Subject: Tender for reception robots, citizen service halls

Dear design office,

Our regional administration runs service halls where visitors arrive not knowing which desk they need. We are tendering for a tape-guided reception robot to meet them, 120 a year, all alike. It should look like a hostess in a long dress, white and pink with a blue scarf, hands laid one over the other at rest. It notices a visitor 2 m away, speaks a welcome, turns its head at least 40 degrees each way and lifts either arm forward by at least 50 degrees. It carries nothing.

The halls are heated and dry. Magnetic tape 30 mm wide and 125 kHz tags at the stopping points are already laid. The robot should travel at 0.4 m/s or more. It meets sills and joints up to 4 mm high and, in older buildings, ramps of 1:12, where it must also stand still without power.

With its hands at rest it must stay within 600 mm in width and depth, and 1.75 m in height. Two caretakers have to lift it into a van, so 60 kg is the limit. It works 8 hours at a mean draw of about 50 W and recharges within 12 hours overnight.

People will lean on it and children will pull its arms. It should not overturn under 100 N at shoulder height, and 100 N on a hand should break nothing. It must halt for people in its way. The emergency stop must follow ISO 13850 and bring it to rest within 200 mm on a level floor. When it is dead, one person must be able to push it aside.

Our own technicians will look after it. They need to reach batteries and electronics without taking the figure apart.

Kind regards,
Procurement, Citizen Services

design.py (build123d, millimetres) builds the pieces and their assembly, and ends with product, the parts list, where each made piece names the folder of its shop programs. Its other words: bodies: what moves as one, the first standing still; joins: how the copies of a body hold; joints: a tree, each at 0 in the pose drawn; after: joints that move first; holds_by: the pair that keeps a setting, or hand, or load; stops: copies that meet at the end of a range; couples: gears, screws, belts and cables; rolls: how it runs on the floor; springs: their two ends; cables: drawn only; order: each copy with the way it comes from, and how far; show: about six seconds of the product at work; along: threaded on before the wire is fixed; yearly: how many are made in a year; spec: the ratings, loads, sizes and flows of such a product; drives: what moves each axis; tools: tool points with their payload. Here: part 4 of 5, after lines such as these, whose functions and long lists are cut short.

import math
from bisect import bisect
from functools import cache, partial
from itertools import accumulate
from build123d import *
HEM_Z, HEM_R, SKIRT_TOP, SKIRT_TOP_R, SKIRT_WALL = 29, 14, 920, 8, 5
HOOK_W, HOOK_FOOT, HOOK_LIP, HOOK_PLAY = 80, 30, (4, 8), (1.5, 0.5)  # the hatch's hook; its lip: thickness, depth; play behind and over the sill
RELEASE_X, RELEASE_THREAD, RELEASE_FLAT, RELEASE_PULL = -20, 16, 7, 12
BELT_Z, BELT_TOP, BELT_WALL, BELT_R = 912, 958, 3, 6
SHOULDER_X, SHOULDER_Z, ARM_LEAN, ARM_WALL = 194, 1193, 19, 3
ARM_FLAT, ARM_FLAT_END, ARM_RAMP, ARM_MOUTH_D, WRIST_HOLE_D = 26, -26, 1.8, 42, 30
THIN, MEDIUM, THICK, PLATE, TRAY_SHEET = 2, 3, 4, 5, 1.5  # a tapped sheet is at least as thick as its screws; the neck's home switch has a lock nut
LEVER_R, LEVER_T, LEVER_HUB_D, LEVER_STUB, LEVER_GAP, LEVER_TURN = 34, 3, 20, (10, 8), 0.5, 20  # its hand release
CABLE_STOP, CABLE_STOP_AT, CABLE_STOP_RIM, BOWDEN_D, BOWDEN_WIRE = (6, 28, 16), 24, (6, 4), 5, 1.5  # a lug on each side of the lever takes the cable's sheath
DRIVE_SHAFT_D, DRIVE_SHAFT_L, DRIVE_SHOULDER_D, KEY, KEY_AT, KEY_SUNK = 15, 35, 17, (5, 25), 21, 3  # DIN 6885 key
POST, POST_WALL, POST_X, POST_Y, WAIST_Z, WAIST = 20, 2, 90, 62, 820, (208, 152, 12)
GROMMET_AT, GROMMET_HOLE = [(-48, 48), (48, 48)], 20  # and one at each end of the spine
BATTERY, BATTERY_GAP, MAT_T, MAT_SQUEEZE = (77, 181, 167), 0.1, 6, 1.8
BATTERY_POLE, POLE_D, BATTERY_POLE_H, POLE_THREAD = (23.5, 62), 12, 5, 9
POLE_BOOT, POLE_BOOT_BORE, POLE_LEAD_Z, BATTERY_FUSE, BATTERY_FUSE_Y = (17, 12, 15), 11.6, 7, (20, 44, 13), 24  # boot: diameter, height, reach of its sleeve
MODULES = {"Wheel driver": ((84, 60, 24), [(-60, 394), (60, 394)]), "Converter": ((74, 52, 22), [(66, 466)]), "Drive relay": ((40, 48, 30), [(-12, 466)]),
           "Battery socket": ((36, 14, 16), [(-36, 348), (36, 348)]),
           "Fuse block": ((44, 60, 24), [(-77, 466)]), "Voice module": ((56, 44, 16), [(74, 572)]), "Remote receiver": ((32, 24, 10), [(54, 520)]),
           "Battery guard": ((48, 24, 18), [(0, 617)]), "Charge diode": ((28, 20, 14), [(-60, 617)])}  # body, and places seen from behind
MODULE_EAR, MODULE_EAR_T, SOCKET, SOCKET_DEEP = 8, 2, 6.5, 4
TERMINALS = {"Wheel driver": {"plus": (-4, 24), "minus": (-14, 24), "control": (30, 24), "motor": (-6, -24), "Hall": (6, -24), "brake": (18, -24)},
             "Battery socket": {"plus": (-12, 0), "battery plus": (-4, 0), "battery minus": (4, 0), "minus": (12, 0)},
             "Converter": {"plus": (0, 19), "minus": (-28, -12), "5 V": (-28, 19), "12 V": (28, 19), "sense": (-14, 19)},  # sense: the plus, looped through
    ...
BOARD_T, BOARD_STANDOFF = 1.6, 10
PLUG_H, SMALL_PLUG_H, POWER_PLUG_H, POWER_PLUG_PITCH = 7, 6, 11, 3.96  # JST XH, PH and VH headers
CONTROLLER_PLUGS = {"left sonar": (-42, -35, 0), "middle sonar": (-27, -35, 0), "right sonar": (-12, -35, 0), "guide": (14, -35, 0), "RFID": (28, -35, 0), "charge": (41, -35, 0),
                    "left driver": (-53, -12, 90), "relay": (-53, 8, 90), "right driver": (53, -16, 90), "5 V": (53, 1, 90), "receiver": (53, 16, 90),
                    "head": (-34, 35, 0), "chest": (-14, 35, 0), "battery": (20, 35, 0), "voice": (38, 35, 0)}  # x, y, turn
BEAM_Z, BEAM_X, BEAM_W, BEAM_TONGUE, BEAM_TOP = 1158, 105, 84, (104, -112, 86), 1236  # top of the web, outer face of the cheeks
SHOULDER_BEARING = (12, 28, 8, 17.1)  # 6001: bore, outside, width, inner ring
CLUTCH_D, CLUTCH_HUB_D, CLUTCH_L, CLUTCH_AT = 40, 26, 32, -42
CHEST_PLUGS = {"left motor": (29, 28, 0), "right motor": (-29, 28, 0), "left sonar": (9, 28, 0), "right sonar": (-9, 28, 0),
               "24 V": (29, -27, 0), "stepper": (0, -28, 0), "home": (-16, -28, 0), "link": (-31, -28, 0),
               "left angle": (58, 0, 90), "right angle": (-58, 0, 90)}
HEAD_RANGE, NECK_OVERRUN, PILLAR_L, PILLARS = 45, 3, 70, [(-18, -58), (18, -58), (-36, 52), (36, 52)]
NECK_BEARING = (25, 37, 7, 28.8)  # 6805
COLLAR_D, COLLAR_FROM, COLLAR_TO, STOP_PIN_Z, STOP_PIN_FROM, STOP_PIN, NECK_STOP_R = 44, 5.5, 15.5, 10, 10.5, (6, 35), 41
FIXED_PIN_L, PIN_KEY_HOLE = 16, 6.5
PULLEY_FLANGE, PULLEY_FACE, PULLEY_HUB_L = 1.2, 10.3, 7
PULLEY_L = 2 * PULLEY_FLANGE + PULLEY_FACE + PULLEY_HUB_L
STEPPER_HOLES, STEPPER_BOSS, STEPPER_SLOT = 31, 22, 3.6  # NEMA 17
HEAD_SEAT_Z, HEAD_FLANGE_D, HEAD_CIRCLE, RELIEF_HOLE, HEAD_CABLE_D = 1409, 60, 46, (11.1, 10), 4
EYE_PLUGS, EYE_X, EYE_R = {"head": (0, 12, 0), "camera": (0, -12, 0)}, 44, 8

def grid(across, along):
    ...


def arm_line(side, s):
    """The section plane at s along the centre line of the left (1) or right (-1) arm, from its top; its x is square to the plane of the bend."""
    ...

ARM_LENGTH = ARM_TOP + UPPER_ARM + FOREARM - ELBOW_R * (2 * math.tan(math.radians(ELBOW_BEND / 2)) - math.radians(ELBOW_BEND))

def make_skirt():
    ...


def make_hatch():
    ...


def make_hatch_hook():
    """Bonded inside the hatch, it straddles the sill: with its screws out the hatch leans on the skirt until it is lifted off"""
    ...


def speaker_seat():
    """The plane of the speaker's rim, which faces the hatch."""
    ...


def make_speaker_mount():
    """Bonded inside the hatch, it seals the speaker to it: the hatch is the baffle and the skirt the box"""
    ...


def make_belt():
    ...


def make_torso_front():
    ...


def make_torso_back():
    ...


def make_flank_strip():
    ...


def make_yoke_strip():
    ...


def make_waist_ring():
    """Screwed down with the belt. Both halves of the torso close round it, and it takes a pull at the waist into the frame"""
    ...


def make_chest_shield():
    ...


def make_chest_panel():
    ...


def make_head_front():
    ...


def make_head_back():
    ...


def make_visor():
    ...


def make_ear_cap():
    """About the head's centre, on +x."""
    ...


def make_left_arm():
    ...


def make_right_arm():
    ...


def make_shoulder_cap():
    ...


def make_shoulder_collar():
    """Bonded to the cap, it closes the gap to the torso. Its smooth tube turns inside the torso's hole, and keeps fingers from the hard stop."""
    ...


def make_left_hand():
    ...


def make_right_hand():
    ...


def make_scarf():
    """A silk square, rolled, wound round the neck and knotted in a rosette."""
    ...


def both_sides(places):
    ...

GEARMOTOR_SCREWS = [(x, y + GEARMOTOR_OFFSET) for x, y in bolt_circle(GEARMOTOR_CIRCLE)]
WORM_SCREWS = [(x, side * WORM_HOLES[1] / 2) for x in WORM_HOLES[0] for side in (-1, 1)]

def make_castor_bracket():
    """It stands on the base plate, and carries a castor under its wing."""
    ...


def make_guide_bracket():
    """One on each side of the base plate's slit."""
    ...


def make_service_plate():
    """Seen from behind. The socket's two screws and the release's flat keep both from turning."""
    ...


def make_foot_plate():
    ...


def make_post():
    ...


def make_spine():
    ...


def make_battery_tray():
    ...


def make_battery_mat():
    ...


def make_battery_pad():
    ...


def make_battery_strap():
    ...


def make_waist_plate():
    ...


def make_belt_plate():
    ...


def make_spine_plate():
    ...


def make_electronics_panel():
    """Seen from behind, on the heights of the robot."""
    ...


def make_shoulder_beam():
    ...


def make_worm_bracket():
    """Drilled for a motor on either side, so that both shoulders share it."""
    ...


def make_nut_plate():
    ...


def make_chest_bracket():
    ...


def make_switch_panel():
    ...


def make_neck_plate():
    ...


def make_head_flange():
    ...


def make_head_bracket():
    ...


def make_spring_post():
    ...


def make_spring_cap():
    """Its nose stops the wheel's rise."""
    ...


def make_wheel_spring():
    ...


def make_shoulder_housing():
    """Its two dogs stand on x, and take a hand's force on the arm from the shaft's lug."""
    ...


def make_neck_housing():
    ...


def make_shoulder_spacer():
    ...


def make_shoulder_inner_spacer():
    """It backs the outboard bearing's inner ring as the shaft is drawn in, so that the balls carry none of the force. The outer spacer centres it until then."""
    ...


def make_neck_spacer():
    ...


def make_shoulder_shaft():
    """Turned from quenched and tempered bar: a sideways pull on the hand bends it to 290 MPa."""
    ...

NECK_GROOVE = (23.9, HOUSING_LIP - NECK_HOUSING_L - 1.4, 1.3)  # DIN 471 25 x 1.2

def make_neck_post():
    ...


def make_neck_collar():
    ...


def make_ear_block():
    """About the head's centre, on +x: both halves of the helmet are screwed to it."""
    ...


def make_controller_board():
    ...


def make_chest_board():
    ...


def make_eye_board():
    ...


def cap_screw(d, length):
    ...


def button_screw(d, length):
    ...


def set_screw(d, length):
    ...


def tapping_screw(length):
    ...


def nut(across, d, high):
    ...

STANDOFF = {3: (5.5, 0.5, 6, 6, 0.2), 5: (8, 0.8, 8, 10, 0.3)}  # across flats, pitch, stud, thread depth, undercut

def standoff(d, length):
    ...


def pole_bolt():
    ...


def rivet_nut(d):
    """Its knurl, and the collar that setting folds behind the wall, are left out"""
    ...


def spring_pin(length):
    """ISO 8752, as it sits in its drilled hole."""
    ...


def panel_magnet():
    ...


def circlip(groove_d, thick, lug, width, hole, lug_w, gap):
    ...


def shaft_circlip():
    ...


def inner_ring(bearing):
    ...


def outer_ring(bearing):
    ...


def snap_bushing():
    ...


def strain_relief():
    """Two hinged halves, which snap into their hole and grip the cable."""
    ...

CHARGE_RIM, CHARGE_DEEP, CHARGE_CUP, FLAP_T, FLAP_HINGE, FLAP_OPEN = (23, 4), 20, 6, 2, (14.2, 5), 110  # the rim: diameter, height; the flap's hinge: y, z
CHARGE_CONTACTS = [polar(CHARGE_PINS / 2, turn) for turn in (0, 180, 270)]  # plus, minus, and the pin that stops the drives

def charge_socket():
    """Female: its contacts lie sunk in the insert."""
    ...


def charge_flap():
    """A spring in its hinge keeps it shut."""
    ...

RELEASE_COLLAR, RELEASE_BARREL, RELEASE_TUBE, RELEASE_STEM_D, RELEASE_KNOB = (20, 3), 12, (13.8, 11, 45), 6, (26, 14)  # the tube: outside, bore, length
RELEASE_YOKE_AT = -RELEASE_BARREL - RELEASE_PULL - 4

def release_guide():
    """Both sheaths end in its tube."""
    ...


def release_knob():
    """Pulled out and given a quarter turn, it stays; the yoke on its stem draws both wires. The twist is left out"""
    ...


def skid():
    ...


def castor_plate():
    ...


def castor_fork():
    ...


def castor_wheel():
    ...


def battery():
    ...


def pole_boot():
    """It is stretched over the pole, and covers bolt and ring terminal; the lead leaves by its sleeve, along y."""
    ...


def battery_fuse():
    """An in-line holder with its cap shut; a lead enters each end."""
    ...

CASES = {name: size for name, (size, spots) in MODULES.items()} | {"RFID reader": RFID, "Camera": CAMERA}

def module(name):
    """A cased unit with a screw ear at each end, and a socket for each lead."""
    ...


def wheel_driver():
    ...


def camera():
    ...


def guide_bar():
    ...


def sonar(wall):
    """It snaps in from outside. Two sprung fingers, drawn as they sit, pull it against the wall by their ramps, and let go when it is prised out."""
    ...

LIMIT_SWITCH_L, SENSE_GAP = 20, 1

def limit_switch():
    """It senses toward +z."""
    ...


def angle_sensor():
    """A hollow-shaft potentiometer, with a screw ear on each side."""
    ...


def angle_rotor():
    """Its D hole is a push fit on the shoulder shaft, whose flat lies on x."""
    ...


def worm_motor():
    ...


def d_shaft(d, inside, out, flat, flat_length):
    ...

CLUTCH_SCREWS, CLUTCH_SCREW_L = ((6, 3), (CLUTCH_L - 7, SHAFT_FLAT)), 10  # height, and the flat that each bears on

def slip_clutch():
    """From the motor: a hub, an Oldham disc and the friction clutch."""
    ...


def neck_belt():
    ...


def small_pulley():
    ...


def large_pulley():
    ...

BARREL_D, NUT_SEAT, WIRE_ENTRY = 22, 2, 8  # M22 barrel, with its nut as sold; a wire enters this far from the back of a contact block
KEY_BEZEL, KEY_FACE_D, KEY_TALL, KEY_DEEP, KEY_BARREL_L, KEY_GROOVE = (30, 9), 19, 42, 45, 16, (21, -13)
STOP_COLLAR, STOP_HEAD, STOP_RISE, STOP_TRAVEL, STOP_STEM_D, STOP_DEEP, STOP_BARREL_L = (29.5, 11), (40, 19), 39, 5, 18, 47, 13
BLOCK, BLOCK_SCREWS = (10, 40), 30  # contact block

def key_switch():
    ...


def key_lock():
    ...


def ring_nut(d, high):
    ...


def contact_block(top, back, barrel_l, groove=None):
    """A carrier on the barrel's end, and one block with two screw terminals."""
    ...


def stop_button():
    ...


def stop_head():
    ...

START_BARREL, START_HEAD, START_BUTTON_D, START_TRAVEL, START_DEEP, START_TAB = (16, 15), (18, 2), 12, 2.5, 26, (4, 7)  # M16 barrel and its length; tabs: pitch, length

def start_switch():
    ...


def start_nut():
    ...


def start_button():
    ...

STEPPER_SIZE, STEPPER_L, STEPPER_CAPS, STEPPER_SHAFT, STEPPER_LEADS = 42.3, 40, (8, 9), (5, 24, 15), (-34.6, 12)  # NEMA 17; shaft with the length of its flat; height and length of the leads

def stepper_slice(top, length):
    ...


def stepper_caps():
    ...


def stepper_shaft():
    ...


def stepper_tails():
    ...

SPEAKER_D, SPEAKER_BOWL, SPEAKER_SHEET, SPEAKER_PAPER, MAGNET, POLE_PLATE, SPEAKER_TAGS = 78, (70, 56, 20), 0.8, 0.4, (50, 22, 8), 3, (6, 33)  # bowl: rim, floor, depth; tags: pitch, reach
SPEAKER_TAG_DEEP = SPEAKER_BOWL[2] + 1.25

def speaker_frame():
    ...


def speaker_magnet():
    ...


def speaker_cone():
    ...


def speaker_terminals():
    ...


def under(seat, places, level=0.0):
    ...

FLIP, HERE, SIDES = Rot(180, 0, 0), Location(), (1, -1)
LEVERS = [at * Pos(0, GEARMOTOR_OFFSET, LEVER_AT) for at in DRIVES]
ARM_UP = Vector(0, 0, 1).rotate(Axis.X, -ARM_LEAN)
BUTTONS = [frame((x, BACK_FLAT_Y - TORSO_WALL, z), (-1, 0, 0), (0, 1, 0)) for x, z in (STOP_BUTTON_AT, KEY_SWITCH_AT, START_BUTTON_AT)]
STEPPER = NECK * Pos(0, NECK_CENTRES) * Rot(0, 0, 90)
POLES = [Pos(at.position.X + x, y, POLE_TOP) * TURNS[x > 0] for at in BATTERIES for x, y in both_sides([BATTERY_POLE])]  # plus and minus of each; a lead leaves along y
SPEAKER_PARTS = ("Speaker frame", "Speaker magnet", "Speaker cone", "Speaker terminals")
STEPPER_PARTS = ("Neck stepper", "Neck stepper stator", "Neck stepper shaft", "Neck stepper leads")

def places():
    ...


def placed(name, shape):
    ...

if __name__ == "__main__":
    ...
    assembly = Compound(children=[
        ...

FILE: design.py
        *placed("Castor bracket", make_castor_bracket()),  # Castor bracket
        *placed("Castor bracket screw, thread lock", cap_screw(5, 10)),  # Castor bracket screw, thread lock
        *placed("Castor plate", castor_plate()),  # Castor plate
        *placed("Castor fork", castor_fork()),  # Castor fork
        *placed("Castor wheel", castor_wheel()),  # Castor wheel
        *placed("Castor screw, thread lock", button_screw(5, 8)),  # Castor screw, thread lock
        *placed("Anti-tip skid", skid()),  # Anti-tip skid
        *placed("Skid screw, thread lock", button_screw(5, 10)),  # Skid screw, thread lock
        *placed("Spring post", make_spring_post()),  # Spring post
        *placed("Spring post screw, thread lock", button_screw(5, 12)),  # Spring post screw, thread lock
        *placed("Wheel spring", make_wheel_spring()),  # Wheel spring
        *placed("Spring cap", make_spring_cap()),  # Spring cap
        *placed("Spring cap screw, thread lock", cap_screw(5, 12)),  # Spring cap screw, thread lock
        *placed("Guide bracket", make_guide_bracket()),  # Guide bracket
        *placed("Guide bracket screw, thread lock", cap_screw(5, 16)),  # Guide bracket screw, thread lock
        *placed("Magnetic guide sensor", guide_bar()),  # Magnetic guide sensor
        *placed("Guide sensor screw", cap_screw(3, 20)),  # Guide sensor screw
        *placed("RFID reader", module("RFID reader")),  # RFID reader
        *placed("Reader screw", button_screw(3, 6)),  # Reader screw
        *placed("Foot plate", make_foot_plate()),  # Foot plate
        *placed("Post", make_post()),  # Post
        *placed("Post rivet nut", rivet_nut(4)),  # Post rivet nut
        *placed("Battery tray", make_battery_tray()),  # Battery tray
        *placed("Waist plate", make_waist_plate()),  # Waist plate
        *placed("Spine", make_spine()),  # Spine
        *placed("Belt plate", make_belt_plate()),  # Belt plate
        *placed("Spine plate", make_spine_plate()),  # Spine plate
        *placed("Grommet", snap_bushing()),  # Grommet
        *placed("Frame screw, thread lock", button_screw(5, 12)),  # Frame screw, thread lock
        *placed("Battery mat", make_battery_mat()),  # Battery mat
        *placed("Battery", battery()),  # Battery
        *placed("Battery fuse", battery_fuse()),  # Battery fuse
        *placed("Pole boot", pole_boot()),  # Pole boot
        *placed("Pole bolt", pole_bolt()),  # Pole bolt
        *placed("Battery strap", make_battery_strap()),  # Battery strap
        *placed("Battery pad", make_battery_pad()),  # Battery pad
        *placed("Strap screw", button_screw(4, 16)),  # Strap screw
        *placed("Electronics panel", make_electronics_panel()),  # Electronics panel
        *placed("Panel screw", button_screw(4, 16)),  # Panel screw
        *placed("Wheel driver", wheel_driver()),  # Wheel driver
        *placed("Converter", module("Converter")),  # Converter
        *placed("Drive relay", module("Drive relay")),  # Drive relay
        *placed("Battery socket", module("Battery socket")),  # Battery socket
        *placed("Fuse block", module("Fuse block")),  # Fuse block
        *placed("Voice module", module("Voice module")),  # Voice module
        *placed("Remote receiver", module("Remote receiver")),  # Remote receiver
        *placed("Battery guard", module("Battery guard")),  # Battery guard
        *placed("Charge diode", module("Charge diode")),  # Charge diode
        *placed("Module screw", button_screw(3, 6)),  # Module screw
        *placed("Controller standoff", standoff(3, BOARD_STANDOFF)),  # Controller standoff
        *placed("Controller board", make_controller_board()),  # Controller board
        *placed("Controller screw", button_screw(3, 6)),  # Controller screw
        *placed("Speaker mount", make_speaker_mount()),  # Speaker mount
        *placed("Speaker frame", speaker_frame()),  # Speaker frame
        *placed("Speaker magnet", speaker_magnet()),  # Speaker magnet
        *placed("Speaker cone", speaker_cone()),  # Speaker cone
        *placed("Speaker terminals", speaker_terminals()),  # Speaker terminals
        *placed("Speaker screw", tapping_screw(9.5)),  # Speaker screw
        *placed("Skirt", make_skirt()),  # Skirt
        *placed("Hatch", make_hatch()),  # Hatch
        *placed("Hatch hook", make_hatch_hook()),  # Hatch hook
        *placed("Belt", make_belt()),  # Belt
        *placed("Torso front", make_torso_front()),  # Torso front
        *placed("Torso back", make_torso_back()),  # Torso back
        *placed("Chest shield", make_chest_shield()),  # Chest shield
        *placed("Chest panel", make_chest_panel()),  # Chest panel
        *placed("Head front", make_head_front()),  # Head front
        *placed("Head back", make_head_back()),  # Head back
        *placed("Visor", make_visor()),  # Visor
        *placed("Scarf", make_scarf()),  # Scarf
        *placed("Rivet nut", rivet_nut(5)),  # Rivet nut
        *placed("Skirt screw", button_screw(5, 20)),  # Skirt screw
        *placed("Hatch screw", button_screw(5, 20)),  # Hatch screw
        *placed("Ultrasonic sensor", sonar(SKIRT_WALL)),  # Ultrasonic sensor
        *placed("Belt ultrasonic sensor", sonar(BELT_WALL)),  # Belt ultrasonic sensor
        *placed("Service plate", make_service_plate()),  # Service plate
        *placed("Service plate screw", button_screw(5, 20)),  # Service plate screw
        *placed("Charge socket", charge_socket()),  # Charge socket
        *placed("Charge socket flap", charge_flap()),  # Charge socket flap
        *placed("Charge socket screw, thread lock", button_screw(3, 6)),  # Charge socket screw, thread lock
        *placed("Release guide", release_guide()),  # Release guide
        *placed("Release knob", release_knob()),  # Release knob
        *placed("Release nut", nut(19, RELEASE_THREAD, 2.5)),  # Release nut
        *placed("Belt screw", button_screw(4, 10)),  # Belt screw
        *placed("Waist ring", make_waist_ring()),  # Waist ring
        *placed("Flank strip", make_flank_strip()),  # Flank strip
        *placed("Yoke strip", make_yoke_strip()),  # Yoke strip
        *placed("Seam screw", tapping_screw(9.5)),  # Seam screw
        *placed("Shoulder beam", make_shoulder_beam()),  # Shoulder beam
        *placed("Beam screw", cap_screw(5, 10)),  # Beam screw
        *placed("Shoulder housing", make_shoulder_housing()),  # Shoulder housing
        *placed("Shoulder housing screw", cap_screw(4, 10)),  # Shoulder housing screw
        *placed("Shoulder bearing outer ring", outer_ring(SHOULDER_BEARING)),  # Shoulder bearing outer ring
        *placed("Shoulder bearing inner ring", inner_ring(SHOULDER_BEARING)),  # Shoulder bearing inner ring
        *placed("Shoulder spacer", make_shoulder_spacer()),  # Shoulder spacer
        *placed("Shoulder inner spacer", make_shoulder_inner_spacer()),  # Shoulder inner spacer
        *placed("Limit switch", limit_switch()),  # Limit switch
        *placed("Limit switch nut", nut(13, 8, 4)),  # Limit switch nut
        *placed("Shoulder shaft", make_shoulder_shaft()),  # Shoulder shaft
        *placed("Shoulder circlip", shaft_circlip()),  # Shoulder circlip
        *placed("Angle sensor", angle_sensor()),  # Angle sensor
        *placed("Angle sensor rotor", angle_rotor()),  # Angle sensor rotor
        *placed("Angle sensor screw", button_screw(3, 6)),  # Angle sensor screw
        *placed("Slip clutch", slip_clutch()),  # Slip clutch
        *placed("Clutch set screw, thread lock", set_screw(5, 10)),  # Clutch set screw, thread lock
        *placed("Worm bracket", make_worm_bracket()),  # Worm bracket
        *placed("Worm bracket screw", cap_screw(5, 8)),  # Worm bracket screw
        *placed("Shoulder motor", worm_motor()),  # Shoulder motor
        *placed("Shoulder motor shaft", d_shaft(8, 29, 15, 3, 12)),  # Shoulder motor shaft
        *placed("Shoulder motor screw, thread lock", button_screw(4, 8)),  # Shoulder motor screw, thread lock
        *placed("Left arm", make_left_arm()),  # Left arm
        *placed("Left hand", make_left_hand()),  # Left hand
        *placed("Right arm", make_right_arm()),  # Right arm
        *placed("Right hand", make_right_hand()),  # Right hand
        *placed("Shoulder cap", make_shoulder_cap()),  # Shoulder cap
        *placed("Shoulder collar", make_shoulder_collar()),  # Shoulder collar
        *placed("Nut plate", make_nut_plate()),  # Nut plate
        *placed("Arm screw, thread lock", cap_screw(5, 16)),  # Arm screw, thread lock
        *placed("Chest bracket", make_chest_bracket()),  # Chest bracket
        *placed("Switch panel", make_switch_panel()),  # Switch panel
        *placed("Chest bracket screw", button_screw(4, 10)),  # Chest bracket screw
        *placed("Switch panel screw", button_screw(4, 10)),  # Switch panel screw
        *placed("Torso screw", button_screw(4, 8)),  # Torso screw
        *placed("Panel magnet", panel_magnet()),  # Panel magnet
        *placed("Emergency stop button", stop_button()),  # Emergency stop button
        *placed("Emergency stop head", stop_head()),  # Emergency stop head
        *placed("Emergency stop contacts", contact_block(-STOP_BARREL_L, STOP_DEEP, STOP_BARREL_L)),  # Emergency stop contacts
        *placed("Key switch body", key_switch()),  # Key switch body
        *placed("Key switch lock", key_lock()),  # Key switch lock
        *placed("Key switch contacts", contact_block(KEY_GROOVE[1] + 1, KEY_DEEP, KEY_BARREL_L, KEY_GROOVE)),  # Key switch contacts
        *placed("Emergency stop nut", ring_nut(29, 6)),  # Emergency stop nut
        *placed("Key switch nut", ring_nut(29, 5)),  # Key switch nut
        *placed("Start switch", start_switch()),  # Start switch
        *placed("Start switch button", start_button()),  # Start switch button
        *placed("Start switch nut", start_nut()),  # Start switch nut
        *placed("Chest board standoff", standoff(3, BOARD_STANDOFF)),  # Chest board standoff
        *placed("Chest board", make_chest_board()),  # Chest board
        *placed("Chest board screw", button_screw(3, 6)),  # Chest board screw
        *placed("Neck pillar", standoff(5, PILLAR_L)),  # Neck pillar
        *placed("Neck plate", make_neck_plate()),  # Neck plate
        *placed("Neck post", make_neck_post()),  # Neck post
        *placed("Neck collar", make_neck_collar()),  # Neck collar
        *placed("Neck plate screw", cap_screw(5, 12)),  # Neck plate screw
        *placed("Neck housing", make_neck_housing()),  # Neck housing
        *placed("Neck housing screw", cap_screw(4, 10)),  # Neck housing screw
        *placed("Neck bearing outer ring", outer_ring(NECK_BEARING)),  # Neck bearing outer ring
        *placed("Neck bearing inner ring", inner_ring(NECK_BEARING)),  # Neck bearing inner ring
        *placed("Neck spacer", make_neck_spacer()),  # Neck spacer
        *placed("Neck circlip", circlip(NECK_GROOVE[0], 1.2, 4.4, 3, 2, 4, 4.2)),  # Neck circlip
        *placed("Neck fixed pin", spring_pin(FIXED_PIN_L)),  # Neck fixed pin
        *placed("Neck stop pin", spring_pin(STOP_PIN[1])),  # Neck stop pin
        *placed("Neck set screw, thread lock", set_screw(5, 8)),  # Neck set screw, thread lock
        *placed("Large pulley", large_pulley()),  # Large pulley
        *placed("Small pulley", small_pulley()),  # Small pulley
        *placed("Pulley set screw, thread lock", set_screw(3, 4)),  # Pulley set screw, thread lock
        *placed("Neck belt", neck_belt()),  # Neck belt
        *placed("Neck stepper", stepper_caps()),  # Neck stepper

        *placed("Neck stepper stator", stepper_slice(-STEPPER_CAPS[0], STEPPER_L - sum(STEPPER_CAPS))),  # Neck stepper stator
        *placed("Neck stepper shaft", stepper_shaft()),  # Neck stepper shaft
        *placed("Neck stepper leads", stepper_tails()),  # Neck stepper leads
        *placed("Stepper screw, thread lock", button_screw(3, 8)),  # Stepper screw, thread lock
        *placed("Head flange", make_head_flange()),  # Head flange
        *placed("Head bracket", make_head_bracket()),  # Head bracket
        *placed("Head bracket screw", button_screw(4, 8)),  # Head bracket screw
        *placed("Strain relief", strain_relief()),  # Strain relief
        *placed("Eye board standoff", standoff(3, BOARD_STANDOFF)),  # Eye board standoff
        *placed("Eye board", make_eye_board()),  # Eye board
        *placed("Eye board screw", button_screw(3, 6)),  # Eye board screw
        *placed("Camera", camera()),  # Camera
        *placed("Camera screw", button_screw(3, 6)),  # Camera screw
        *placed("Ear block", make_ear_block()),  # Ear block
        *placed("Ear cap", make_ear_cap()),  # Ear cap
        *placed("Ear block screw", cap_screw(3, 12)),  # Ear block screw
        *placed("Helmet screw", tapping_screw(13)),  # Helmet screw
    ])


# ---------------------------------------------------------------- the product

def every(*names):
    return [f"{name}-{k + 1}" for name in names for k in range(len(places()[name]))]


def share(k, *names):
    """The first (0) or second (1) half of the copies of each name: left and right, or front and rear."""
    return [copy for name in names for n in [len(places()[name]) // 2] for copy in every(name)[k * n:k * n + n]]


def place_of(copy):
    name, _, k = copy.rpartition("-")
    return places()[name][int(k) - 1]


def xyz(v):
    return [round(c, 4) for c in v]


def put(copies, way=None, travel=40):
    return {"put": copies} if way is None else {"put": copies, "from": xyz(Vector(way).normalized()), "travel": travel}


def along_own_z(copies, travel=30, sign=1):
    """Steps that bring copies in along their own axes."""
    ways = {}
    for copy in copies:
        ways.setdefault(tuple(xyz(Plane(place_of(copy)).z_dir * sign)), []).append(copy)
    return [put(some, way, travel) for way, some in ways.items()]


def screw_in(*names):
    return along_own_z(every(*names))


def group(name, *steps):
    return {"group": name, "steps": list(steps)}


UP, DOWN, FRONT, BACK = (0, 0, 1), (0, 0, -1), (0, -1, 0), (0, 1, 0)
WHITE, PINK, BLACK, ZINC, STEEL = "white paint", "#d9667f paint", "black paint", "zinc steel", "mild steel S235"


def made(name, material, finish):
    return name, {"folder": name.lower().replace(" ", "_"), "material": material, "finish": finish}


def unit(what, material, finish, grams, *threads):
    return {"bought": what, "material": material, "finish": finish, "grams": grams, **({"threads": list(threads)} if threads else {})}


def thread(male, d, pitch, a, b):
    return {"male": male, "d": d, "pitch": pitch, "from": list(a), "to": list(b)}


def standoff_unit(d, length, grams):
    across, pitch, stud, depth, undercut = STANDOFF[d]
    return unit(f"male-female hexagon standoff M{d} x {length} + {stud}, {across} across flats, brass", "brass", "brass", grams,
                thread(True, d, pitch, (0, 0, -undercut), (0, 0, -stud)), thread(False, d, pitch, (0, 0, length), (0, 0, length - depth)))


GEARMOTOR_UNIT = "brushless gear motor 24 V 60 W 3.8 A, 50:1, 60 rpm, 7 N m, 80 mm flange, shaft 15 for 450 N overhung, with Hall encoder and spring-applied brake 0.05 N m with hand release and its microswitch"
WHEEL_UNIT = "drive wheel 150 x 40, rubber tyre on an aluminium centre, 80 kg"
CASTOR_UNIT = "swivel castor, top plate 60 x 60, 50 x 20 rubber, 40 kg"
WORM_UNIT = "worm gear motor 24 V 5 rpm, 5 N m, 0.6 A, 58 x 40, shaft 8 mm, self-locking, with Hall encoder and suppression capacitors"
STEPPER_UNIT = "NEMA stepper motor 17, 42 x 40, D shaft 5, 0.42 N m"
STOP_UNIT = "emergency stop button 22 mm, 40 mm head, twist release, 1 NC"
KEY_UNIT = "on-off key switch for a 22 mm hole, maintained, with one snap-on NO contact block, 24 V 6 A"
START_UNIT = "panel push button 16 mm, momentary, flush, 3 A"
ANGLE_UNIT = "hollow-shaft potentiometer 10 kohm, absolute angle sensor, 32 x 4, D hole 12"
CHARGE_UNIT = "charging socket XLR, female, 3 pins, 16 A, D-size flange, with a sprung sealing flap"
RELEASE_UNIT = "twist-lock pull knob for two Bowden cables, M16 x 1 with a flat, stroke 12"
SPEAKER_UNIT = "full-range loudspeaker 78 x 78 x 34, 4 ohm, 10 W"

pieces = dict([
    made("Skirt", "HDPE", "white plastic"), made("Hatch", "ABS", "white plastic"), made("Visor", "acrylic", "#0c0d12 plastic"), made("Battery mat", "foam", "black foam"), made("Battery pad", "foam", "black foam"),
    *[made(name, "ABS", WHITE) for name in ("Torso front", "Torso back", "Chest panel", "Head front", "Head back")],
    *[made(name, "ABS", PINK) for name in ("Belt", "Chest shield")],
    made("Left arm", "PA6", WHITE), made("Right arm", "PA6", WHITE), made("Shoulder cap", "PA6", PINK),
    made("Left hand", "PA12", WHITE), made("Right hand", "PA12", WHITE), made("Ear cap", "PA12", PINK), made("Shoulder collar", "PA12", PINK),
    *[made(name, "PA12", "white plastic") for name in ("Ear block", "Flank strip", "Yoke strip", "Waist ring", "Speaker mount", "Hatch hook")],
    *[made(name, STEEL, BLACK) for name in ("Base plate", "Foot plate", "Post", "Battery tray", "Waist plate", "Spine", "Belt plate", "Spine plate")],
    *[made(name, STEEL, ZINC) for name in ("Left swing arm", "Right swing arm", "Castor bracket", "Guide bracket", "Service plate", "Battery strap", "Shoulder beam", "Worm bracket", "Nut plate",
                                           "Chest bracket", "Switch panel", "Neck plate", "Neck post", "Head flange", "Head bracket")],
    *[made(name, "steel C45", ZINC) for name in ("Wheel hub", "Shoulder shaft", "Spring post", "Pivot pin", "Neck collar")],
    *[made(name, "aluminium 6061-T6", "aluminium") for name in ("Shoulder housing", "Neck housing", "Shoulder spacer", "Shoulder inner spacer", "Neck spacer", "Spring cap", "Pivot block")],
    made("Electronics panel", "aluminium 5052-H32", "aluminium"), made("Wheel spring", "spring steel", "steel"),
    *[made(name, "FR4", "green") for name in ("Controller board", "Chest board", "Eye board")],
]) | {name: {"bought": size} for size, names in {
    "ISO4762 M5x10": ("Castor bracket screw, thread lock", "Beam screw"),
    "ISO4762 M5x35": ("Pivot block screw, thread lock",),
    "ISO4762 M5x12": ("Wheel screw, thread lock", "Spring cap screw, thread lock", "Neck plate screw"),
    "ISO4762 M5x16": ("Arm screw, thread lock", "Guide bracket screw, thread lock"),
    "ISO4762 M5x8": ("Worm bracket screw",),
    "ISO4762 M4x10": ("Shoulder housing screw", "Neck housing screw"),
    "ISO4762 M3x20": ("Guide sensor screw",),
    "ISO4762 M3x12": ("Ear block screw",),
    "ISO7380 M5x8": ("Castor screw, thread lock",),
    "ISO7380 M5x10": ("Skid screw, thread lock",),
    "ISO7380 M5x12": ("Frame screw, thread lock", "Spring post screw, thread lock", "Hub screw, thread lock"),
    "ISO7380 M5x16": ("Gearmotor screw, thread lock",),
    "ISO7380 M6x12": ("Pivot screw, thread lock",),
    "ISO7380 M5x20": ("Skirt screw", "Hatch screw", "Service plate screw"),
    "ISO7380 M4x16": ("Strap screw", "Panel screw"),
    "ISO7380 M4x10": ("Belt screw", "Chest bracket screw", "Switch panel screw"),
    "ISO7380 M4x8": ("Shoulder motor screw, thread lock", "Torso screw", "Head bracket screw"),
    "ISO7380 M3x8": ("Stepper screw, thread lock",),
    "ISO7380 M3x6": ("Reader screw", "Module screw", "Controller screw", "Angle sensor screw", "Chest board screw", "Eye board screw", "Camera screw", "Charge socket screw, thread lock"),
    "ISO4026 M5x8": ("Neck set screw, thread lock",),
    "ISO4026 M5x10": ("Clutch set screw, thread lock",),
    "ISO4026 M3x4": ("Pulley set screw, thread lock",),
    "TAPPING 2.9x13": ("Helmet screw",),
    "TAPPING 2.9x9.5": ("Seam screw", "Speaker screw"),
    "ISO4035 M8x1": ("Limit switch nut",),
    "ISO4017 M5x8": ("Pole bolt",),
    "MAGNET 10x8": ("Panel magnet",),
    "BEARING 6001": ("Shoulder bearing outer ring", "Shoulder bearing inner ring"),
    "BEARING 6805": ("Neck bearing outer ring", "Neck bearing inner ring"),
}.items() for name in names} | {
    "Gearmotor": unit(GEARMOTOR_UNIT, "aluminium", "dark grey paint", 2400, *[thread(False, 5, 0.8, (*p, 0), (*p, -12)) for p in GEARMOTOR_SCREWS]),
    "Gearmotor shaft": unit(GEARMOTOR_UNIT, "steel", "steel", 96, thread(False, 5, 0.8, (0, 0, DRIVE_SHAFT_L), (0, 0, DRIVE_SHAFT_L - 12))),
    "Brake lever": unit(GEARMOTOR_UNIT, "steel", ZINC, 19),
    "Drive key": unit("parallel key DIN6885 A 5 x 5 x 25, steel C45", "steel C45", "bright steel", 4.7),
    "Hub washer": unit("large or penny washer M5, 20 x 1.5, zinc steel", ZINC, ZINC, 3.4), "Pivot washer": unit("large or penny washer M6, 18 x 1.6, zinc steel", ZINC, ZINC, 2.8),
    "Wheel centre": unit(WHEEL_UNIT, "aluminium", "aluminium", 310), "Tyre": unit(WHEEL_UNIT, "rubber", "black rubber", 250),
    "Castor plate": unit(CASTOR_UNIT, ZINC, ZINC, 86), "Castor fork": unit(CASTOR_UNIT, ZINC, ZINC, 93), "Castor wheel": unit(CASTOR_UNIT, "rubber", "grey", 33),
    "Anti-tip skid": unit("screw-on glide 25 x 18, nylon, screw hole M5, 100 kg", "PA6", "black plastic", 8),
    "Pivot bush": unit("flanged plain bush 12 x 14 x 15, flange 20, plastic", "filled pa6 with solid lubricant", "dark grey plastic", 1),
    "Magnetic guide sensor": unit("magnetic tape guide sensor 160 mm, 5 V, analogue output, for 30 mm tape", "ABS", "black plastic", 140),
    "RFID reader": unit("RFID floor tag reader 125 kHz, 5 V, serial output", "ABS", "grey plastic", 70),
    "Grommet": unit("nylon snap grommet for a 20 mm hole, bore 17.6, 5 mm panel", "PA6", "black plastic", 1) | {"flexible": True},
    "Battery": unit("sealed lead-acid battery 12 V 20 Ah, 181 x 77 x 167, M5 terminals", "ABS", "dark grey plastic", 6000,
                    *[thread(False, 5, 0.8, (*p, BATTERY[2] + BATTERY_POLE_H), (*p, BATTERY[2] + BATTERY_POLE_H - POLE_THREAD)) for p in both_sides([BATTERY_POLE])]),
    "Battery fuse": unit("in-line blade fuse holder with cap and adhesive foot, with fuse 30 A 32 V", "PA6", "black plastic", 14),
    "Pole boot": unit("insulating boot for a battery pole of 12 with an M5 ring terminal", "rubber", "red rubber", 2),
    "Battery socket": unit("keyed two-pole battery connector 60 A, finger-safe, panel mount, with its plug", "PA6", "yellow plastic", 12),
    "Wheel driver": unit("brushless motor driver 24 V 10 A, Hall input, PWM, direction, settable current limit and a 24 V brake output", "aluminium", "black paint", 190),
    "Converter": unit("DC-DC converter 24 V to 12 V 3 A and 5 V 3 A", "aluminium", "aluminium", 160),
    "Drive relay": unit("power relay 24 V coil with diode, 25 A, 3 NO, with socket", "PA6", "black plastic", 110),
    "Fuse block": unit("blade fuse block, 3 way with negative bar, with fuses 20 A, 5 A and 5 A", "PA6", "red plastic", 70),
    "Battery guard": unit("low-voltage disconnect for 24 V lead-acid, 10 A, off after 30 s under 22 V, on again over 25 V, 1 mA at rest", "ABS", "black plastic", 40),
    "Charge diode": unit("ideal diode module 60 V 10 A, 20 mV drop, potted, with screw terminals", "ABS", "black plastic", 15),
    "Voice module": unit("MP3 voice module with 10 W amplifier, 12 V, serial control", "ABS", "blue plastic", 45),
    "Remote receiver": unit("remote control receiver 433 MHz, 5 V", "ABS", "grey plastic", 12),
    "Speaker frame": unit(SPEAKER_UNIT, ZINC, ZINC, 112), "Speaker magnet": unit(SPEAKER_UNIT, "hard ferrite", "black ferrite", 62),
    "Speaker cone": unit(SPEAKER_UNIT, "paper", "black paper", 3) | {"flexible": True}, "Speaker terminals": unit(SPEAKER_UNIT, "tinned brass on fibre board", "tin", 0.52),
    **{name: standoff_unit(3, BOARD_STANDOFF, 2.2) for name in ("Controller standoff", "Chest board standoff", "Eye board standoff")},
    "Neck pillar": standoff_unit(5, PILLAR_L, 32),
    "Rivet nut": unit("blind rivet nut M5, flat head, sheet 3-5.5, steel", ZINC, ZINC, 2.2, thread(False, 5, 0.8, (0, 0, -7), (0, 0, -14.5))),
    "Post rivet nut": unit("blind rivet nut M4, flat head, sheet 0.5-3, steel", ZINC, ZINC, 1.3, thread(False, 4, 0.7, (0, 0, -5.5), (0, 0, -10))),
    **{name: unit(f"ultrasonic distance sensor 40 kHz, 5 V, 0.2 to 3.5 m, snap-in housing for a 19 mm hole, {wall} mm panel", "ABS", "black plastic", 12)
       for name, wall in (("Ultrasonic sensor", SKIRT_WALL), ("Belt ultrasonic sensor", BELT_WALL))},
    "Strain relief": unit("strain relief bushing, hole 11.1 x 10, round cord 4, 3 mm panel", "PA6", "black plastic", 0.7),
    "Charge socket": unit(CHARGE_UNIT, "PA6-GF30", "black plastic", 14), "Charge socket flap": unit(CHARGE_UNIT, "PA6", "black plastic", 1.2),
    "Release guide": unit(RELEASE_UNIT, "brass, nickel plated", "nickel", 37, thread(True, RELEASE_THREAD, 1, (0, 0, 0), (0, 0, -RELEASE_BARREL))),
    "Release knob": unit(RELEASE_UNIT, "steel", "black plastic", 14),
    "Release nut": unit("thin panel nut M16x1, hexagon 19, 2.5 thick, brass", "brass", "nickel", 2.4, thread(False, RELEASE_THREAD, 1, (0, 0, 0), (0, 0, 2.5))),
    "Limit switch": unit("inductive proximity switch M8 x 1 x 20, 24 V, NPN, 2 mm range", "brass", "nickel", 7, thread(True, 8, 1, (0, 0, 0), (0, 0, -LIMIT_SWITCH_L))),
    **{name: unit("shaft circlip DIN 471 12 x 1, groove 11.5 x 1.1", "spring steel", "blackened spring steel", 0.5) for name in ("Shoulder circlip", "Pivot circlip")},
    "Angle sensor": unit(ANGLE_UNIT, "PA6-GF30", "black plastic", 6), "Angle sensor rotor": unit(ANGLE_UNIT, "acetal (POM)", "white plastic", 1),
    **{name: unit(f"slotted spring pin ISO 8752 {STOP_PIN[0]} x {length}, heavy duty, 26.04 kN", "spring steel", "blackened spring steel", round(0.135 * length, 1))
       for name, length in (("Neck stop pin", STOP_PIN[1]), ("Neck fixed pin", FIXED_PIN_L))},
    "Neck circlip": unit("shaft circlip DIN 471 25 x 1.2, groove 23.9 x 1.3", "spring steel", "blackened spring steel", 1.8),
    "Slip clutch": unit("friction slip coupling 40 x 32 with an Oldham disc for 1 mm and 1 deg of offset, bores 8 and 12, set to 6.5 N m", "steel", "blackened steel", 180,
                        *[thread(False, 5, 0.8, (r, 0, z), (d / 2, 0, z)) for (z, flat), r, d in zip(CLUTCH_SCREWS, (4, 6), (CLUTCH_HUB_D, CLUTCH_D))]),
    "Shoulder motor": unit(WORM_UNIT, "zinc alloy", "zinc alloy", 410, *[thread(False, 4, 0.7, (*p, 0), (*p, -6)) for p in WORM_SCREWS]),
    "Shoulder motor shaft": unit(WORM_UNIT, "steel", "steel", 18),
    "Emergency stop button": unit(STOP_UNIT, "PA6", "yellow plastic", 14, thread(True, 22, 1.5, (0, 0, -13), (0, 0, -0.5))), "Emergency stop head": unit(STOP_UNIT, "PA6", "red plastic", 14),
    "Emergency stop nut": unit(STOP_UNIT, "PA6", "grey plastic", 4, thread(False, 22, 1.5, (0, 0, -8), (0, 0, -2))), "Emergency stop contacts": unit(STOP_UNIT, "PA6", "grey plastic", 17),
    "Key switch body": unit(KEY_UNIT, "PA6", "black plastic", 12, thread(True, 22, 1.5, (0, 0, -2), (0, 0, -12))), "Key switch lock": unit(KEY_UNIT, "zinc alloy", "chrome", 24),
    "Key switch nut": unit(KEY_UNIT, "PA6", "grey plastic", 2.5, thread(False, 22, 1.5, (0, 0, -2), (0, 0, -7))), "Key switch contacts": unit(KEY_UNIT, "PA6", "grey plastic", 20),
    "Start switch": unit(START_UNIT, "stainless steel 304", "stainless steel", 13.7, thread(True, 16, 1, (0, 0, 0), (0, 0, -START_BARREL[1]))),
    "Start switch button": unit(START_UNIT, "stainless steel 304", "stainless steel", 2.3), "Start switch nut": unit(START_UNIT, "nickel brass", "nickel", 2.4, thread(False, 16, 1, (0, 0, -2), (0, 0, -5))),
    "Neck stepper": unit(STEPPER_UNIT, "die-cast aluminium", "aluminium", 53.2, *[thread(False, 3, 0.5, (*p, 0), (*p, -4.5)) for p in grid(STEPPER_HOLES, STEPPER_HOLES)]),
    "Neck stepper stator": unit(STEPPER_UNIT, "laminated steel", "black paint", 222.6), "Neck stepper shaft": unit(STEPPER_UNIT, "stainless steel 303", "ground steel", 4.1),
    "Neck stepper leads": unit(STEPPER_UNIT, "copper wire in pvc", "red plastic", 0.23),
    "Small pulley": unit("timing pulley HTD 3M, 16 teeth, 9 mm belt, bore 5", "aluminium 6061", "aluminium", 6.6, thread(False, 3, 0.5, (2.5, 0, PULLEY_HUB_L / 2), (6, 0, PULLEY_HUB_L / 2))),
    "Large pulley": unit("timing pulley HTD 3M, 48 teeth, 9 mm belt, bore 25", "aluminium 6061", "aluminium", 52,
                         thread(False, 5, 0.8, (12.5, 0, PULLEY_L - PULLEY_HUB_L / 2), (20, 0, PULLEY_L - PULLEY_HUB_L / 2))),
    "Neck belt": unit("timing belt HTD 3M, round-tooth 3 mm pitch, 9 wide, endless, 225 long, 75 teeth", "rubber", "black rubber", 4.4) | {"flexible": True},
    "Camera": unit("camera module with face detection, 5 V, serial output", "ABS", "black plastic", 20),
    "Scarf": unit("silk neck scarf 600 x 600, knotted", "fabric", "#6fa8e6 fabric", 40),
}

WHEEL_PARTS = ("Gearmotor shaft", "Drive key", "Wheel hub", "Hub washer", "Hub screw, thread lock", "Wheel centre", "Tyre", "Wheel screw, thread lock")
SWING_PARTS = ("Gearmotor", "Gearmotor screw, thread lock", "Pivot pin", "Pivot washer", "Pivot screw, thread lock", "Pivot circlip")
CASTOR_NAMES = [f"{end} {side} castor" for end in ("front", "rear") for side in ("left", "right")]
ARM_PARTS = ("Shoulder cap", "Shoulder collar", "Nut plate", "Arm screw, thread lock", "Shoulder shaft", "Shoulder bearing inner ring", "Shoulder inner spacer", "Shoulder circlip", "Angle sensor rotor", "Slip clutch",
             "Clutch set screw, thread lock", "Shoulder motor shaft")
HANDS = ("Left", "Right")


def drive_steps(k):
    """Each drive is built on the bench, and comes off as one after its block's two screws and its spring."""
    name, out, inward = HANDS[k].lower(), (SIDES[k], 0, 0), (-SIDES[k], 0, 0)
    return [group(f"{name} pivot", put(share(k, "Pivot block")), *along_own_z(share(k, "Pivot bush"))),
            group(f"{name} drive", put([f"{HANDS[k]} swing arm-1"]), put(share(k, "Pivot pin"), inward), put(share(k, "Pivot washer"), out), put(share(k, "Pivot screw, thread lock"), out),
                  put([f"@{name} pivot"], inward, 50), put(share(k, "Pivot circlip"), inward), put(share(k, "Gearmotor", "Gearmotor shaft", "Brake lever"), inward, 50),
                  put(share(k, "Gearmotor screw, thread lock"), out), put(share(k, "Drive key"), UP), put(share(k, "Wheel hub"), out), put(share(k, "Hub washer"), out),
                  put(share(k, "Hub screw, thread lock"), out), put(share(k, "Wheel centre", "Tyre"), out, 90), put(share(k, "Wheel screw, thread lock"), out)),
            put([f"@{name} drive"], UP, 130)]


def castor_steps(k):
    bracket, castor, screws = every("Castor bracket")[k], [f"Castor {part}-{k + 1}" for part in ("plate", "fork", "wheel")], every("Castor screw, thread lock")[4 * k:4 * k + 4]
    return [group(CASTOR_NAMES[k], put([bracket]), put(castor, DOWN, 60), put(screws, DOWN)), put([f"@{CASTOR_NAMES[k]}"], UP, 80)]


def battery_steps(k):
    """Leads, fuse and boots go on at the bench. In the robot a battery is only plugged in, and no tool comes near a pole."""
    return [group(f"battery {k + 1}", put(share(k, "Battery")), put(share(k, "Battery fuse"), UP), put(share(k, "Pole bolt"), UP), put(share(k, "Pole boot"), UP)),
            put([f"@battery {k + 1}"], BACK, 200)]


def bearing(joint, n):
    return [f"{joint} bearing {ring} ring-{n}" for ring in ("outer", "inner")]


def housing_steps(k):
    """The bearing at the lip, the spacers and the bearing at the flange go in from the flange."""
    inward = (-SIDES[k], 0, 0)
    return group(f"shoulder bearings {k + 1}", put(share(k, "Shoulder housing")), put(bearing("Shoulder", 2 * k + 2), inward), put(share(k, "Shoulder spacer"), inward),
                 put(share(k, "Shoulder inner spacer"), inward), put(bearing("Shoulder", 2 * k + 1), inward))


def arm_steps(k):
    """A puller in the shaft's end draws it in, its sleeve on the inboard bearing's inner ring, so that nothing presses on the arm's shell.
    With the torso's halves off, an arm pulls out with its shaft and housing, after the clutch's set screw and the housing's four screws; neck and motor stay."""
    side, name = SIDES[k], HANDS[k].lower()
    out, inward = (side, 0, 0), (-side, 0, 0)
    forearm = arm_line(side, ARM_LENGTH).z_dir.rotate(Axis.X, -ARM_LEAN)
    return [group(f"{name} arm", put([f"{HANDS[k]} arm-1"]),
                  {"put": share(k, "Nut plate"), "path": [[side * (ARM_FLAT - ARM_WALL - PLATE / 2), 0, 0], xyz(ARM_UP * 70)]},
                  put([f"{HANDS[k]} hand-1"], forearm), put(share(k, "Shoulder cap"), ARM_UP, 100), put(share(k, "Shoulder collar"), inward),
                  put(share(k, "Shoulder shaft"), inward, 50), put(share(k, "Arm screw, thread lock"), inward)),
            put([f"@{name} arm"], out, 260), put(share(k, "Shoulder circlip"), inward, 30),
            put(share(k, "Angle sensor", "Angle sensor rotor"), inward, 30), put(share(k, "Angle sensor screw"), inward, 30),
            group(f"{name} shoulder drive", put(share(k, "Worm bracket")), put(share(k, "Shoulder motor", "Shoulder motor shaft"), inward), put(share(k, "Shoulder motor screw, thread lock"), out),
                  put(share(k, "Slip clutch"), out), put(share(k, "Clutch set screw, thread lock")[:1], ARM_UP)),
            {"put": [f"@{name} shoulder drive"], "path": [[0, 0, 0.1], [-side * 17, 0, 0], [0, 0, 110]]},
            put(share(k, "Worm bracket screw"), UP), put(share(k, "Clutch set screw, thread lock")[1:], ARM_UP)]


order = [
    put(every("Base plate")), put(every("Spring post"), UP), *screw_in("Spring post screw, thread lock"),
    put(every("Anti-tip skid"), DOWN), *screw_in("Skid screw, thread lock"), *[step for k in range(4) for step in castor_steps(k)], *screw_in("Castor bracket screw, thread lock"),
    put(every("Guide bracket"), UP, 60), *screw_in("Guide bracket screw, thread lock"), put(every("Magnetic guide sensor"), FRONT), *screw_in("Guide sensor screw"),
    put(every("RFID reader"), UP), *screw_in("Reader screw"), *drive_steps(0), *drive_steps(1), *screw_in("Pivot block screw, thread lock"),
    put(every("Wheel spring"), UP, 60), put(every("Spring cap"), UP), *screw_in("Spring cap screw, thread lock"),
    group("frame", put(every("Battery tray")), *[put(share(k, "Post"), (-side, 0, 0)) for k, side in enumerate(SIDES)], put(every("Foot plate"), DOWN), put(every("Waist plate"), UP),
          put(every("Spine"), UP), put(every("Belt plate"), UP, 220), put(every("Spine plate"), UP), *screw_in("Post rivet nut")),
    put(["@frame"], UP, 130), *screw_in("Frame screw, thread lock"), *along_own_z(every("Grommet")[:3]),
    group("electronics", put(every("Electronics panel")), put(every(*MODULES), BACK), *screw_in("Module screw"), *screw_in("Controller standoff"),
          put(every("Controller board"), BACK), *screw_in("Controller screw")),
    put(["@electronics"], BACK, 60), *screw_in("Panel screw"),
    *[group(f"strap {k + 1}", put(share(k, "Battery strap")), *along_own_z(share(k, "Battery pad"))) for k in (0, 1)],
    put(every("Battery mat"), BACK, 200), put(["@strap 2"], FRONT), put(share(1, "Strap screw"), FRONT),
    *battery_steps(0), *battery_steps(1), put(["@strap 1"], BACK), put(share(0, "Strap screw"), BACK),
    group("skirt", put(every("Skirt")), *screw_in("Rivet nut"), *screw_in("Ultrasonic sensor"), *along_own_z(share(1, "Emergency stop button", "Emergency stop head")),
          *along_own_z(share(1, "Emergency stop nut"), sign=-1), *along_own_z(share(1, "Emergency stop contacts"), sign=-1)),
    put(["@skirt"], UP, 1150), *screw_in("Skirt screw"),
    group("service plate", put(every("Service plate")), put(every("Release guide", "Release knob"), BACK, 60), *screw_in("Release nut"),
          put(every("Charge socket", "Charge socket flap"), BACK), *screw_in("Charge socket screw, thread lock")),
    put(["@service plate"], BACK, 60), *screw_in("Service plate screw"),
    group("belt", put(every("Belt")), *screw_in("Belt ultrasonic sensor")), put(["@belt"], UP, 260), put(every("Waist ring"), UP, 220), *screw_in("Belt screw"),
    housing_steps(0), housing_steps(1),
    group("switches", put(every("Switch panel")), put(share(0, "Emergency stop button", "Emergency stop head"), BACK), put(every("Key switch body", "Key switch lock"), BACK),
          put(every("Start switch", "Start switch button"), BACK), put(share(0, "Emergency stop nut") + every("Key switch nut", "Start switch nut"), FRONT),
          put(share(0, "Emergency stop contacts") + every("Key switch contacts"), FRONT)),
    group("shoulders", put(every("Shoulder beam")), put(every("Grommet")[3:], UP), *[put([f"@shoulder bearings {k + 1}"], (side, 0, 0)) for k, side in enumerate(SIDES)],
          *screw_in("Shoulder housing screw"), put(every("Chest bracket"), UP), *screw_in("Chest bracket screw"), put(["@switches"], DOWN), *screw_in("Switch panel screw"),
          *screw_in("Chest board standoff"), put(every("Chest board"), DOWN), *screw_in("Chest board screw")),
    put(["@shoulders"], UP, 130), *screw_in("Beam screw"), *arm_steps(0), *arm_steps(1), *screw_in("Neck pillar"),
    group("neck plate", put(every("Neck plate")), put(every("Neck fixed pin"), UP)),
    group("neck post", put(every("Neck post")), put(every("Head flange"), UP), put(every("Large pulley"), DOWN, 80), put(every("Neck collar"), DOWN, 60),
          *screw_in("Neck set screw, thread lock"), put(every("Neck stop pin"), FRONT), put(["@neck plate"], DOWN, 60), put(bearing("Neck", 1), DOWN, 60)),
    # A stepped anvil carries the housing and the lower bearing's inner ring, and a stepped ram bears on post and plate, so that no force passes the balls
    group("neck", put(every("Neck housing")), put(bearing("Neck", 2), UP), put(every("Neck spacer"), UP), put(["@neck post"], UP, 70), put(every("Neck circlip"), DOWN), *screw_in("Neck housing screw"),
          put(every("Limit switch"), DOWN), put(every("Limit switch nut"), DOWN), put(every(*STEPPER_PARTS), DOWN), *screw_in("Stepper screw, thread lock"),
          put(every("Small pulley"), UP), *screw_in("Pulley set screw, thread lock"),
          {"put": every("Neck belt"), "in_place": "wound"}),  # it is endless: it goes over the head flange and the small pulley with the stepper slid in, whose screws are tightened last
    put(["@neck"], UP, 70), *screw_in("Neck plate screw"),
    group("chest", put(every("Torso front")), put(every("Flank strip", "Yoke strip"), BACK)), put(["@chest"], FRONT, 150), put(share(0, "Torso screw"), FRONT), put(every("Chest shield"), FRONT),
    group("chest panel", put(every("Chest panel")), put(every("Panel magnet"), BACK)), put(["@chest panel"], FRONT),
    put(every("Torso back"), BACK, 150), *screw_in("Seam screw"), put(share(1, "Torso screw"), BACK),
    group("head frame", put(every("Head bracket")), *screw_in("Eye board standoff"), put(every("Camera"), FRONT), *screw_in("Camera screw"), put(every("Eye board"), FRONT),
          *screw_in("Eye board screw"), *[put(share(k, "Ear block"), (side, 0, 0)) for k, side in enumerate(SIDES)], *screw_in("Ear block screw")),
    put(["@head frame"], UP), *screw_in("Head bracket screw", "Strain relief"),
    group("face", put(every("Head front")), put(every("Visor"), FRONT, 100)), put(["@face"], FRONT, 130), put(every("Head back"), BACK, 130), *screw_in("Helmet screw"),
    *[put(share(k, "Ear cap"), (side, 0, 0)) for k, side in enumerate(SIDES)],
    group("hatch", put(every("Hatch")), put(every("Hatch hook"), FRONT), *along_own_z(every("Speaker mount"), sign=-1), put(every(*SPEAKER_PARTS), -speaker_seat().z_dir), *screw_in("Speaker screw")),
    {"put": ["@hatch"], "path": [[0, 0, HOOK_LIP[1] + 2], [0, 130, 0]]}, *screw_in("Hatch screw"), {"put": every("Scarf"), "in_place": "tied"},
]

joins = [
    *[[post, other, "weld"] for post, foot in zip(every("Post"), every("Foot plate")) for other in (foot, "Battery tray-1", "Waist plate-1")],  # MIG
    *[["Spine-1", other, "weld"] for other in every("Waist plate", "Belt plate", "Spine plate")], ["Neck post-1", "Head flange-1", "weld"],
    *[[copy, f"Pivot block-{k + 1}", "press"] for k in (0, 1) for copy in share(k, "Pivot bush")],
    *[[copy, f"Battery-{k + 1}", how] for k in (0, 1) for name, how in (("Pole boot", "press"), ("Battery fuse", "glue")) for copy in share(k, name)],
    *[[copy, "Torso front-1", "glue"] for copy in every("Flank strip", "Yoke strip")], *[[copy, "Hatch-1", "glue"] for copy in every("Speaker mount", "Hatch hook")],
    *[[copy, "Skirt-1", "crimp"] for copy in every("Rivet nut")], *[[copy, f"Post-{post}", "crimp"] for copy, post in zip(every("Post rivet nut"), (1, 2, 2, 2, 3, 4, 4, 4))],
    *[[copy, "Skirt-1", "snap"] for copy in every("Ultrasonic sensor")], *[[copy, "Belt-1", "snap"] for copy in every("Belt ultrasonic sensor")],
    *[[pad, strap, "glue"] for pad, strap in zip(every("Battery pad"), every("Battery strap"))],
    # The bearings' rings are light fits: lips, spacers, collars and circlips hold them along their shafts
    *[[ring, f"Shoulder {seat}-{k + 1}", "press"] for k in (0, 1) for name, seat in (("outer", "housing"), ("inner", "shaft")) for ring in share(k, f"Shoulder bearing {name} ring")],
    *[[ring, f"Neck {seat}-1", "press"] for name, seat in (("outer", "housing"), ("inner", "post")) for ring in every(f"Neck bearing {name} ring")],
    ["Neck stop pin-1", "Neck collar-1", "press"], *[[copy, "Neck plate-1", "press"] for copy in every("Neck fixed pin")], ["Battery mat-1", "Battery tray-1", "glue"],
    *[[copy, f"{HANDS[k]} arm-1", "glue"] for k in (0, 1) for copy in (f"{HANDS[k]} hand-1", *share(k, "Shoulder cap", "Nut plate"))],
    *[[collar, cap, "glue"] for collar, cap in zip(every("Shoulder collar"), every("Shoulder cap"))],
    ["Chest shield-1", "Torso front-1", "glue"], ["Visor-1", "Head front-1", "glue"],
    *[[copy, other, how] for copy in every("Panel magnet") for other, how in (("Chest panel-1", "glue"), ("Chest bracket-1", "magnet"))],
    *[[f"Ear cap-{k}", f"Ear block-{k}", "snap"] for k in (1, 2)], ["Strain relief-1", "Head bracket-1", "snap"],
    ["Key switch contacts-1", "Key switch body-1", "snap"],
    ["Scarf-1", "Torso front-1", "rests"], ["Scarf-1", "Torso back-1", "rests"],  # it is knotted round the neck as well
    *[[copy, "Waist plate-1", "snap"] for copy in every("Grommet")[:3]], ["Grommet-4", "Shoulder beam-1", "snap"],
    *[[clip, shaft, "snap"] for clip, shaft in zip(every("Shoulder circlip", "Neck circlip", "Pivot circlip"), every("Shoulder shaft", "Neck post", "Pivot pin"))],
]

# ---------------------------------------------------------------- cables
# Each lead ends in a keyed plug, a ferrule, or a ring terminal under its bolt, and is tied to the frame; these and the ties are not drawn
# On each board, headers with unlike pins differ in series or pin count, so that a lead fits only where it does no harm

POWER, FEED, WIRE, SIGNAL, THIN_SIGNAL, MOTOR_CABLE = 3.6, 3, 2, 3, 2.5, 5  # 2.5, 1.5 and 0.5 mm2; multicores
BEND = 3.2  # least radius, in diameters
RED, DARK, GREY = "red plastic", "black plastic", "grey plastic"
LANE_Y, LANE_PITCH = 109, 4  # the runs behind the electronics panel
BOWDEN_BOW, SPEAKER_LOOP_Z = (135, 48), 440  # y and z of the release cables' lowest point; the speaker's leads hang down so far, and let the hatch stand beside the robot
PAST_SPEAKER, UNDER_WAIST, OVER_WAIST, UNDER_BELT, OVER_BELT = (54, 660), WAIST_Z - 30, WAIST_Z + 30, BELT_TOP - 30, BELT_TOP + 25


def lane(k):
    return LANE_Y + k * LANE_PITCH


def port(at, way):
    return Plane(at, z_dir=way).location


def terminal(name, which, k=0):
    return places()[name][k] * Pos(*TERMINALS[name][which], CASES[name][2] - SOCKET_DEEP)


def header(board, table, name, pin=0, high=PLUG_H):
    return places()[board][0] * Pos(table[name][0] + pin, table[name][1], BOARD_T + high)


def lead(d, finish, start, first, end, last, *way, body=None):
    """From one terminal to another. It leaves each along the terminal's axis, as far as the level given, and rounds every corner. body: what it starts on, if that moves."""
    def reach(at, level):
        axis = Plane(at).z_dir
        k = max(range(3), key=lambda k: abs(tuple(axis)[k]))
        return at.position + axis * ((level - tuple(at.position)[k]) / tuple(axis)[k])

    corners = [start.position, reach(start, first), *map(Vector, way), reach(end, last), end.position]
    runs = [(b - a).normalized() for a, b in zip(corners, corners[1:])]
    through = [(corners[0], runs[0])]
    for corner, before, after in zip(corners[1:], runs, runs[1:]):
        back = BEND * d * math.tan(math.radians(before.get_angle(after)) / 2)
        through += [(corner - before * back, before), (corner + after * back, after)] if back > 0.3 else [(corner, after)]
    through.append((corners[-1], runs[-1]))
    return {"d": d, "finish": finish, "through": [[body if body and k == 0 else "head" if at.Z > HEAD_SEAT_Z else "base", xyz(at), xyz(run)] for k, (at, run) in enumerate(through)]}


def jumper(d, finish, start, end, k):
    return lead(d, finish, start, lane(k), end, lane(k))


def riser(d, finish, start, k, side, place, end, last, *way, row=0):
    """From the panel past the speaker, up through a grommet and the belt's deck; three lie side by side, and one behind them."""
    x, y = side * GROMMET_AT[1][0] + 4.5 * place, GROMMET_AT[1][1] + 4.5 * row
    deck = (side * 24 + 4.5 * place, 36 + 4.5 * row)
    return lead(d, finish, start, lane(k), end, last, (side * PAST_SPEAKER[0] + 4.5 * place, lane(k), PAST_SPEAKER[1]), (x, y, UNDER_WAIST), (x, y, OVER_WAIST), (*deck, UNDER_BELT), (*deck, OVER_BELT), *way)


def round_panel(finish, start, first, name, k, row, *way):
    """From a sensor at the front, round the panel's left edge to the controller."""
    return lead(SIGNAL, finish, start, first, controller(name), lane(k), *way, (132, 40, 470 + 6 * row), (132, lane(k), 490 + 6 * row))


def bowden(k):
    """Wire and sheath from a brake lever to the release knob. They hang in a bow, which gives the suspension its travel."""
    arm, eye, knob = f"{HANDS[k].lower()} swing arm", (LEVERS[k] * Pos(0, LEVER_R)).position, places()["Release knob"][0] * Pos(-SIDES[k] * (BOWDEN_D / 2 + 0.1), 0)
    stop, mouth, yoke = eye + Vector(0, CABLE_STOP_AT), (knob * Pos(0, 0, -RELEASE_TUBE[2])).position, (knob * Pos(0, 0, RELEASE_YOKE_AT)).position
    free, low = stop + Vector(0, CABLE_STOP[0]), Vector(mouth.X, *BOWDEN_BOW)
    halfway = lambda a, b: ("base", (a + b) / 2, 2 * (b - a).normalized().Y * (b - a).normalized() - Vector(BACK))
    sheath = [(arm, stop, BACK), (arm, free, BACK), halfway(free, low), ("base", low, BACK), halfway(low, mouth), ("base", mouth, BACK)]
    wire = [(f"{HANDS[k].lower()} brake lever", eye + Vector(0, LEVER_HUB_D / 4), BACK), *sheath, ("release knob", yoke, BACK)]
    return [{"d": d, "finish": finish, "through": [[body, xyz(at), xyz(way)] for body, at, way in points]} for d, finish, points in ((BOWDEN_WIRE, "steel", wire), (BOWDEN_D, DARK, sheath))]


fuse, relay, converter, voice, guard, diode = (partial(terminal, name) for name in ("Fuse block", "Drive relay", "Converter", "Voice module", "Battery guard", "Charge diode"))
driver, battery_socket = partial(terminal, "Wheel driver"), partial(terminal, "Battery socket")
controller, chest, eyes = (partial(header, *board) for board in (("Controller board", CONTROLLER_PLUGS), ("Chest board", CHEST_PLUGS), ("Eye board", EYE_PLUGS)))
tail = lambda name, k, deep: places()[name][k] * Pos(0, 0, -deep) * FLIP
poles = [at * Pos(0, 4, POLE_LEAD_Z - BATTERY_POLE_H) * Rot(-90, 0, 0) for at in POLES]
fuse_ends = [at * Pos(0, end * (BATTERY_FUSE[1] / 2 - SOCKET_DEEP), POLE_LEAD_Z) * Rot(-end * 90, 0, 0) for at in places()["Battery fuse"] for end in (-1, 1)]
pins = under(places()["Charge socket"][0], CHARGE_CONTACTS, -CHARGE_DEEP - CHARGE_CUP)
tags = [places()["Speaker terminals"][0] * Pos(side * SPEAKER_TAGS[0] / 2, -SPEAKER_TAGS[1], -SPEAKER_TAG_DEEP) * Rot(90, 0, 0) for side in SIDES]
stop_in, stop_out, key_out = (BUTTONS[k] * Pos(0, side * (BLOCK[1] / 2 - SOCKET_DEEP), WIRE_ENTRY - deep) * Rot(-side * 90, 0, 0) for k, side, deep in ((0, -1, STOP_DEEP), (0, 1, STOP_DEEP), (1, 1, KEY_DEEP)))
stop_screw, key_in, key_screw = (BUTTONS[k] * Pos(0, side * BLOCK_SCREWS / 2, 2 - deep) * FLIP for k, side, deep in ((0, 1, STOP_DEEP), (1, -1, KEY_DEEP), (1, 1, KEY_DEEP)))
start_in, start_out = (BUTTONS[2] * Pos(side * START_TAB[0], 0, -START_DEEP - START_TAB[1]) * FLIP for side in (-1, 1))
front_low, front_high = (places()["Emergency stop contacts"][1] * Pos(0, side * (BLOCK[1] / 2 - SOCKET_DEEP), WIRE_ENTRY - STOP_DEEP) * Rot(-side * 90, 0, 0) for side in (-1, 1))
stepper_leads = STEPPER * Pos(0, -STEPPER_SIZE / 2 - STEPPER_LEADS[1], STEPPER_LEADS[0]) * Rot(90, 0, 0)
UNDER_CHEST = BEAM_Z - 38
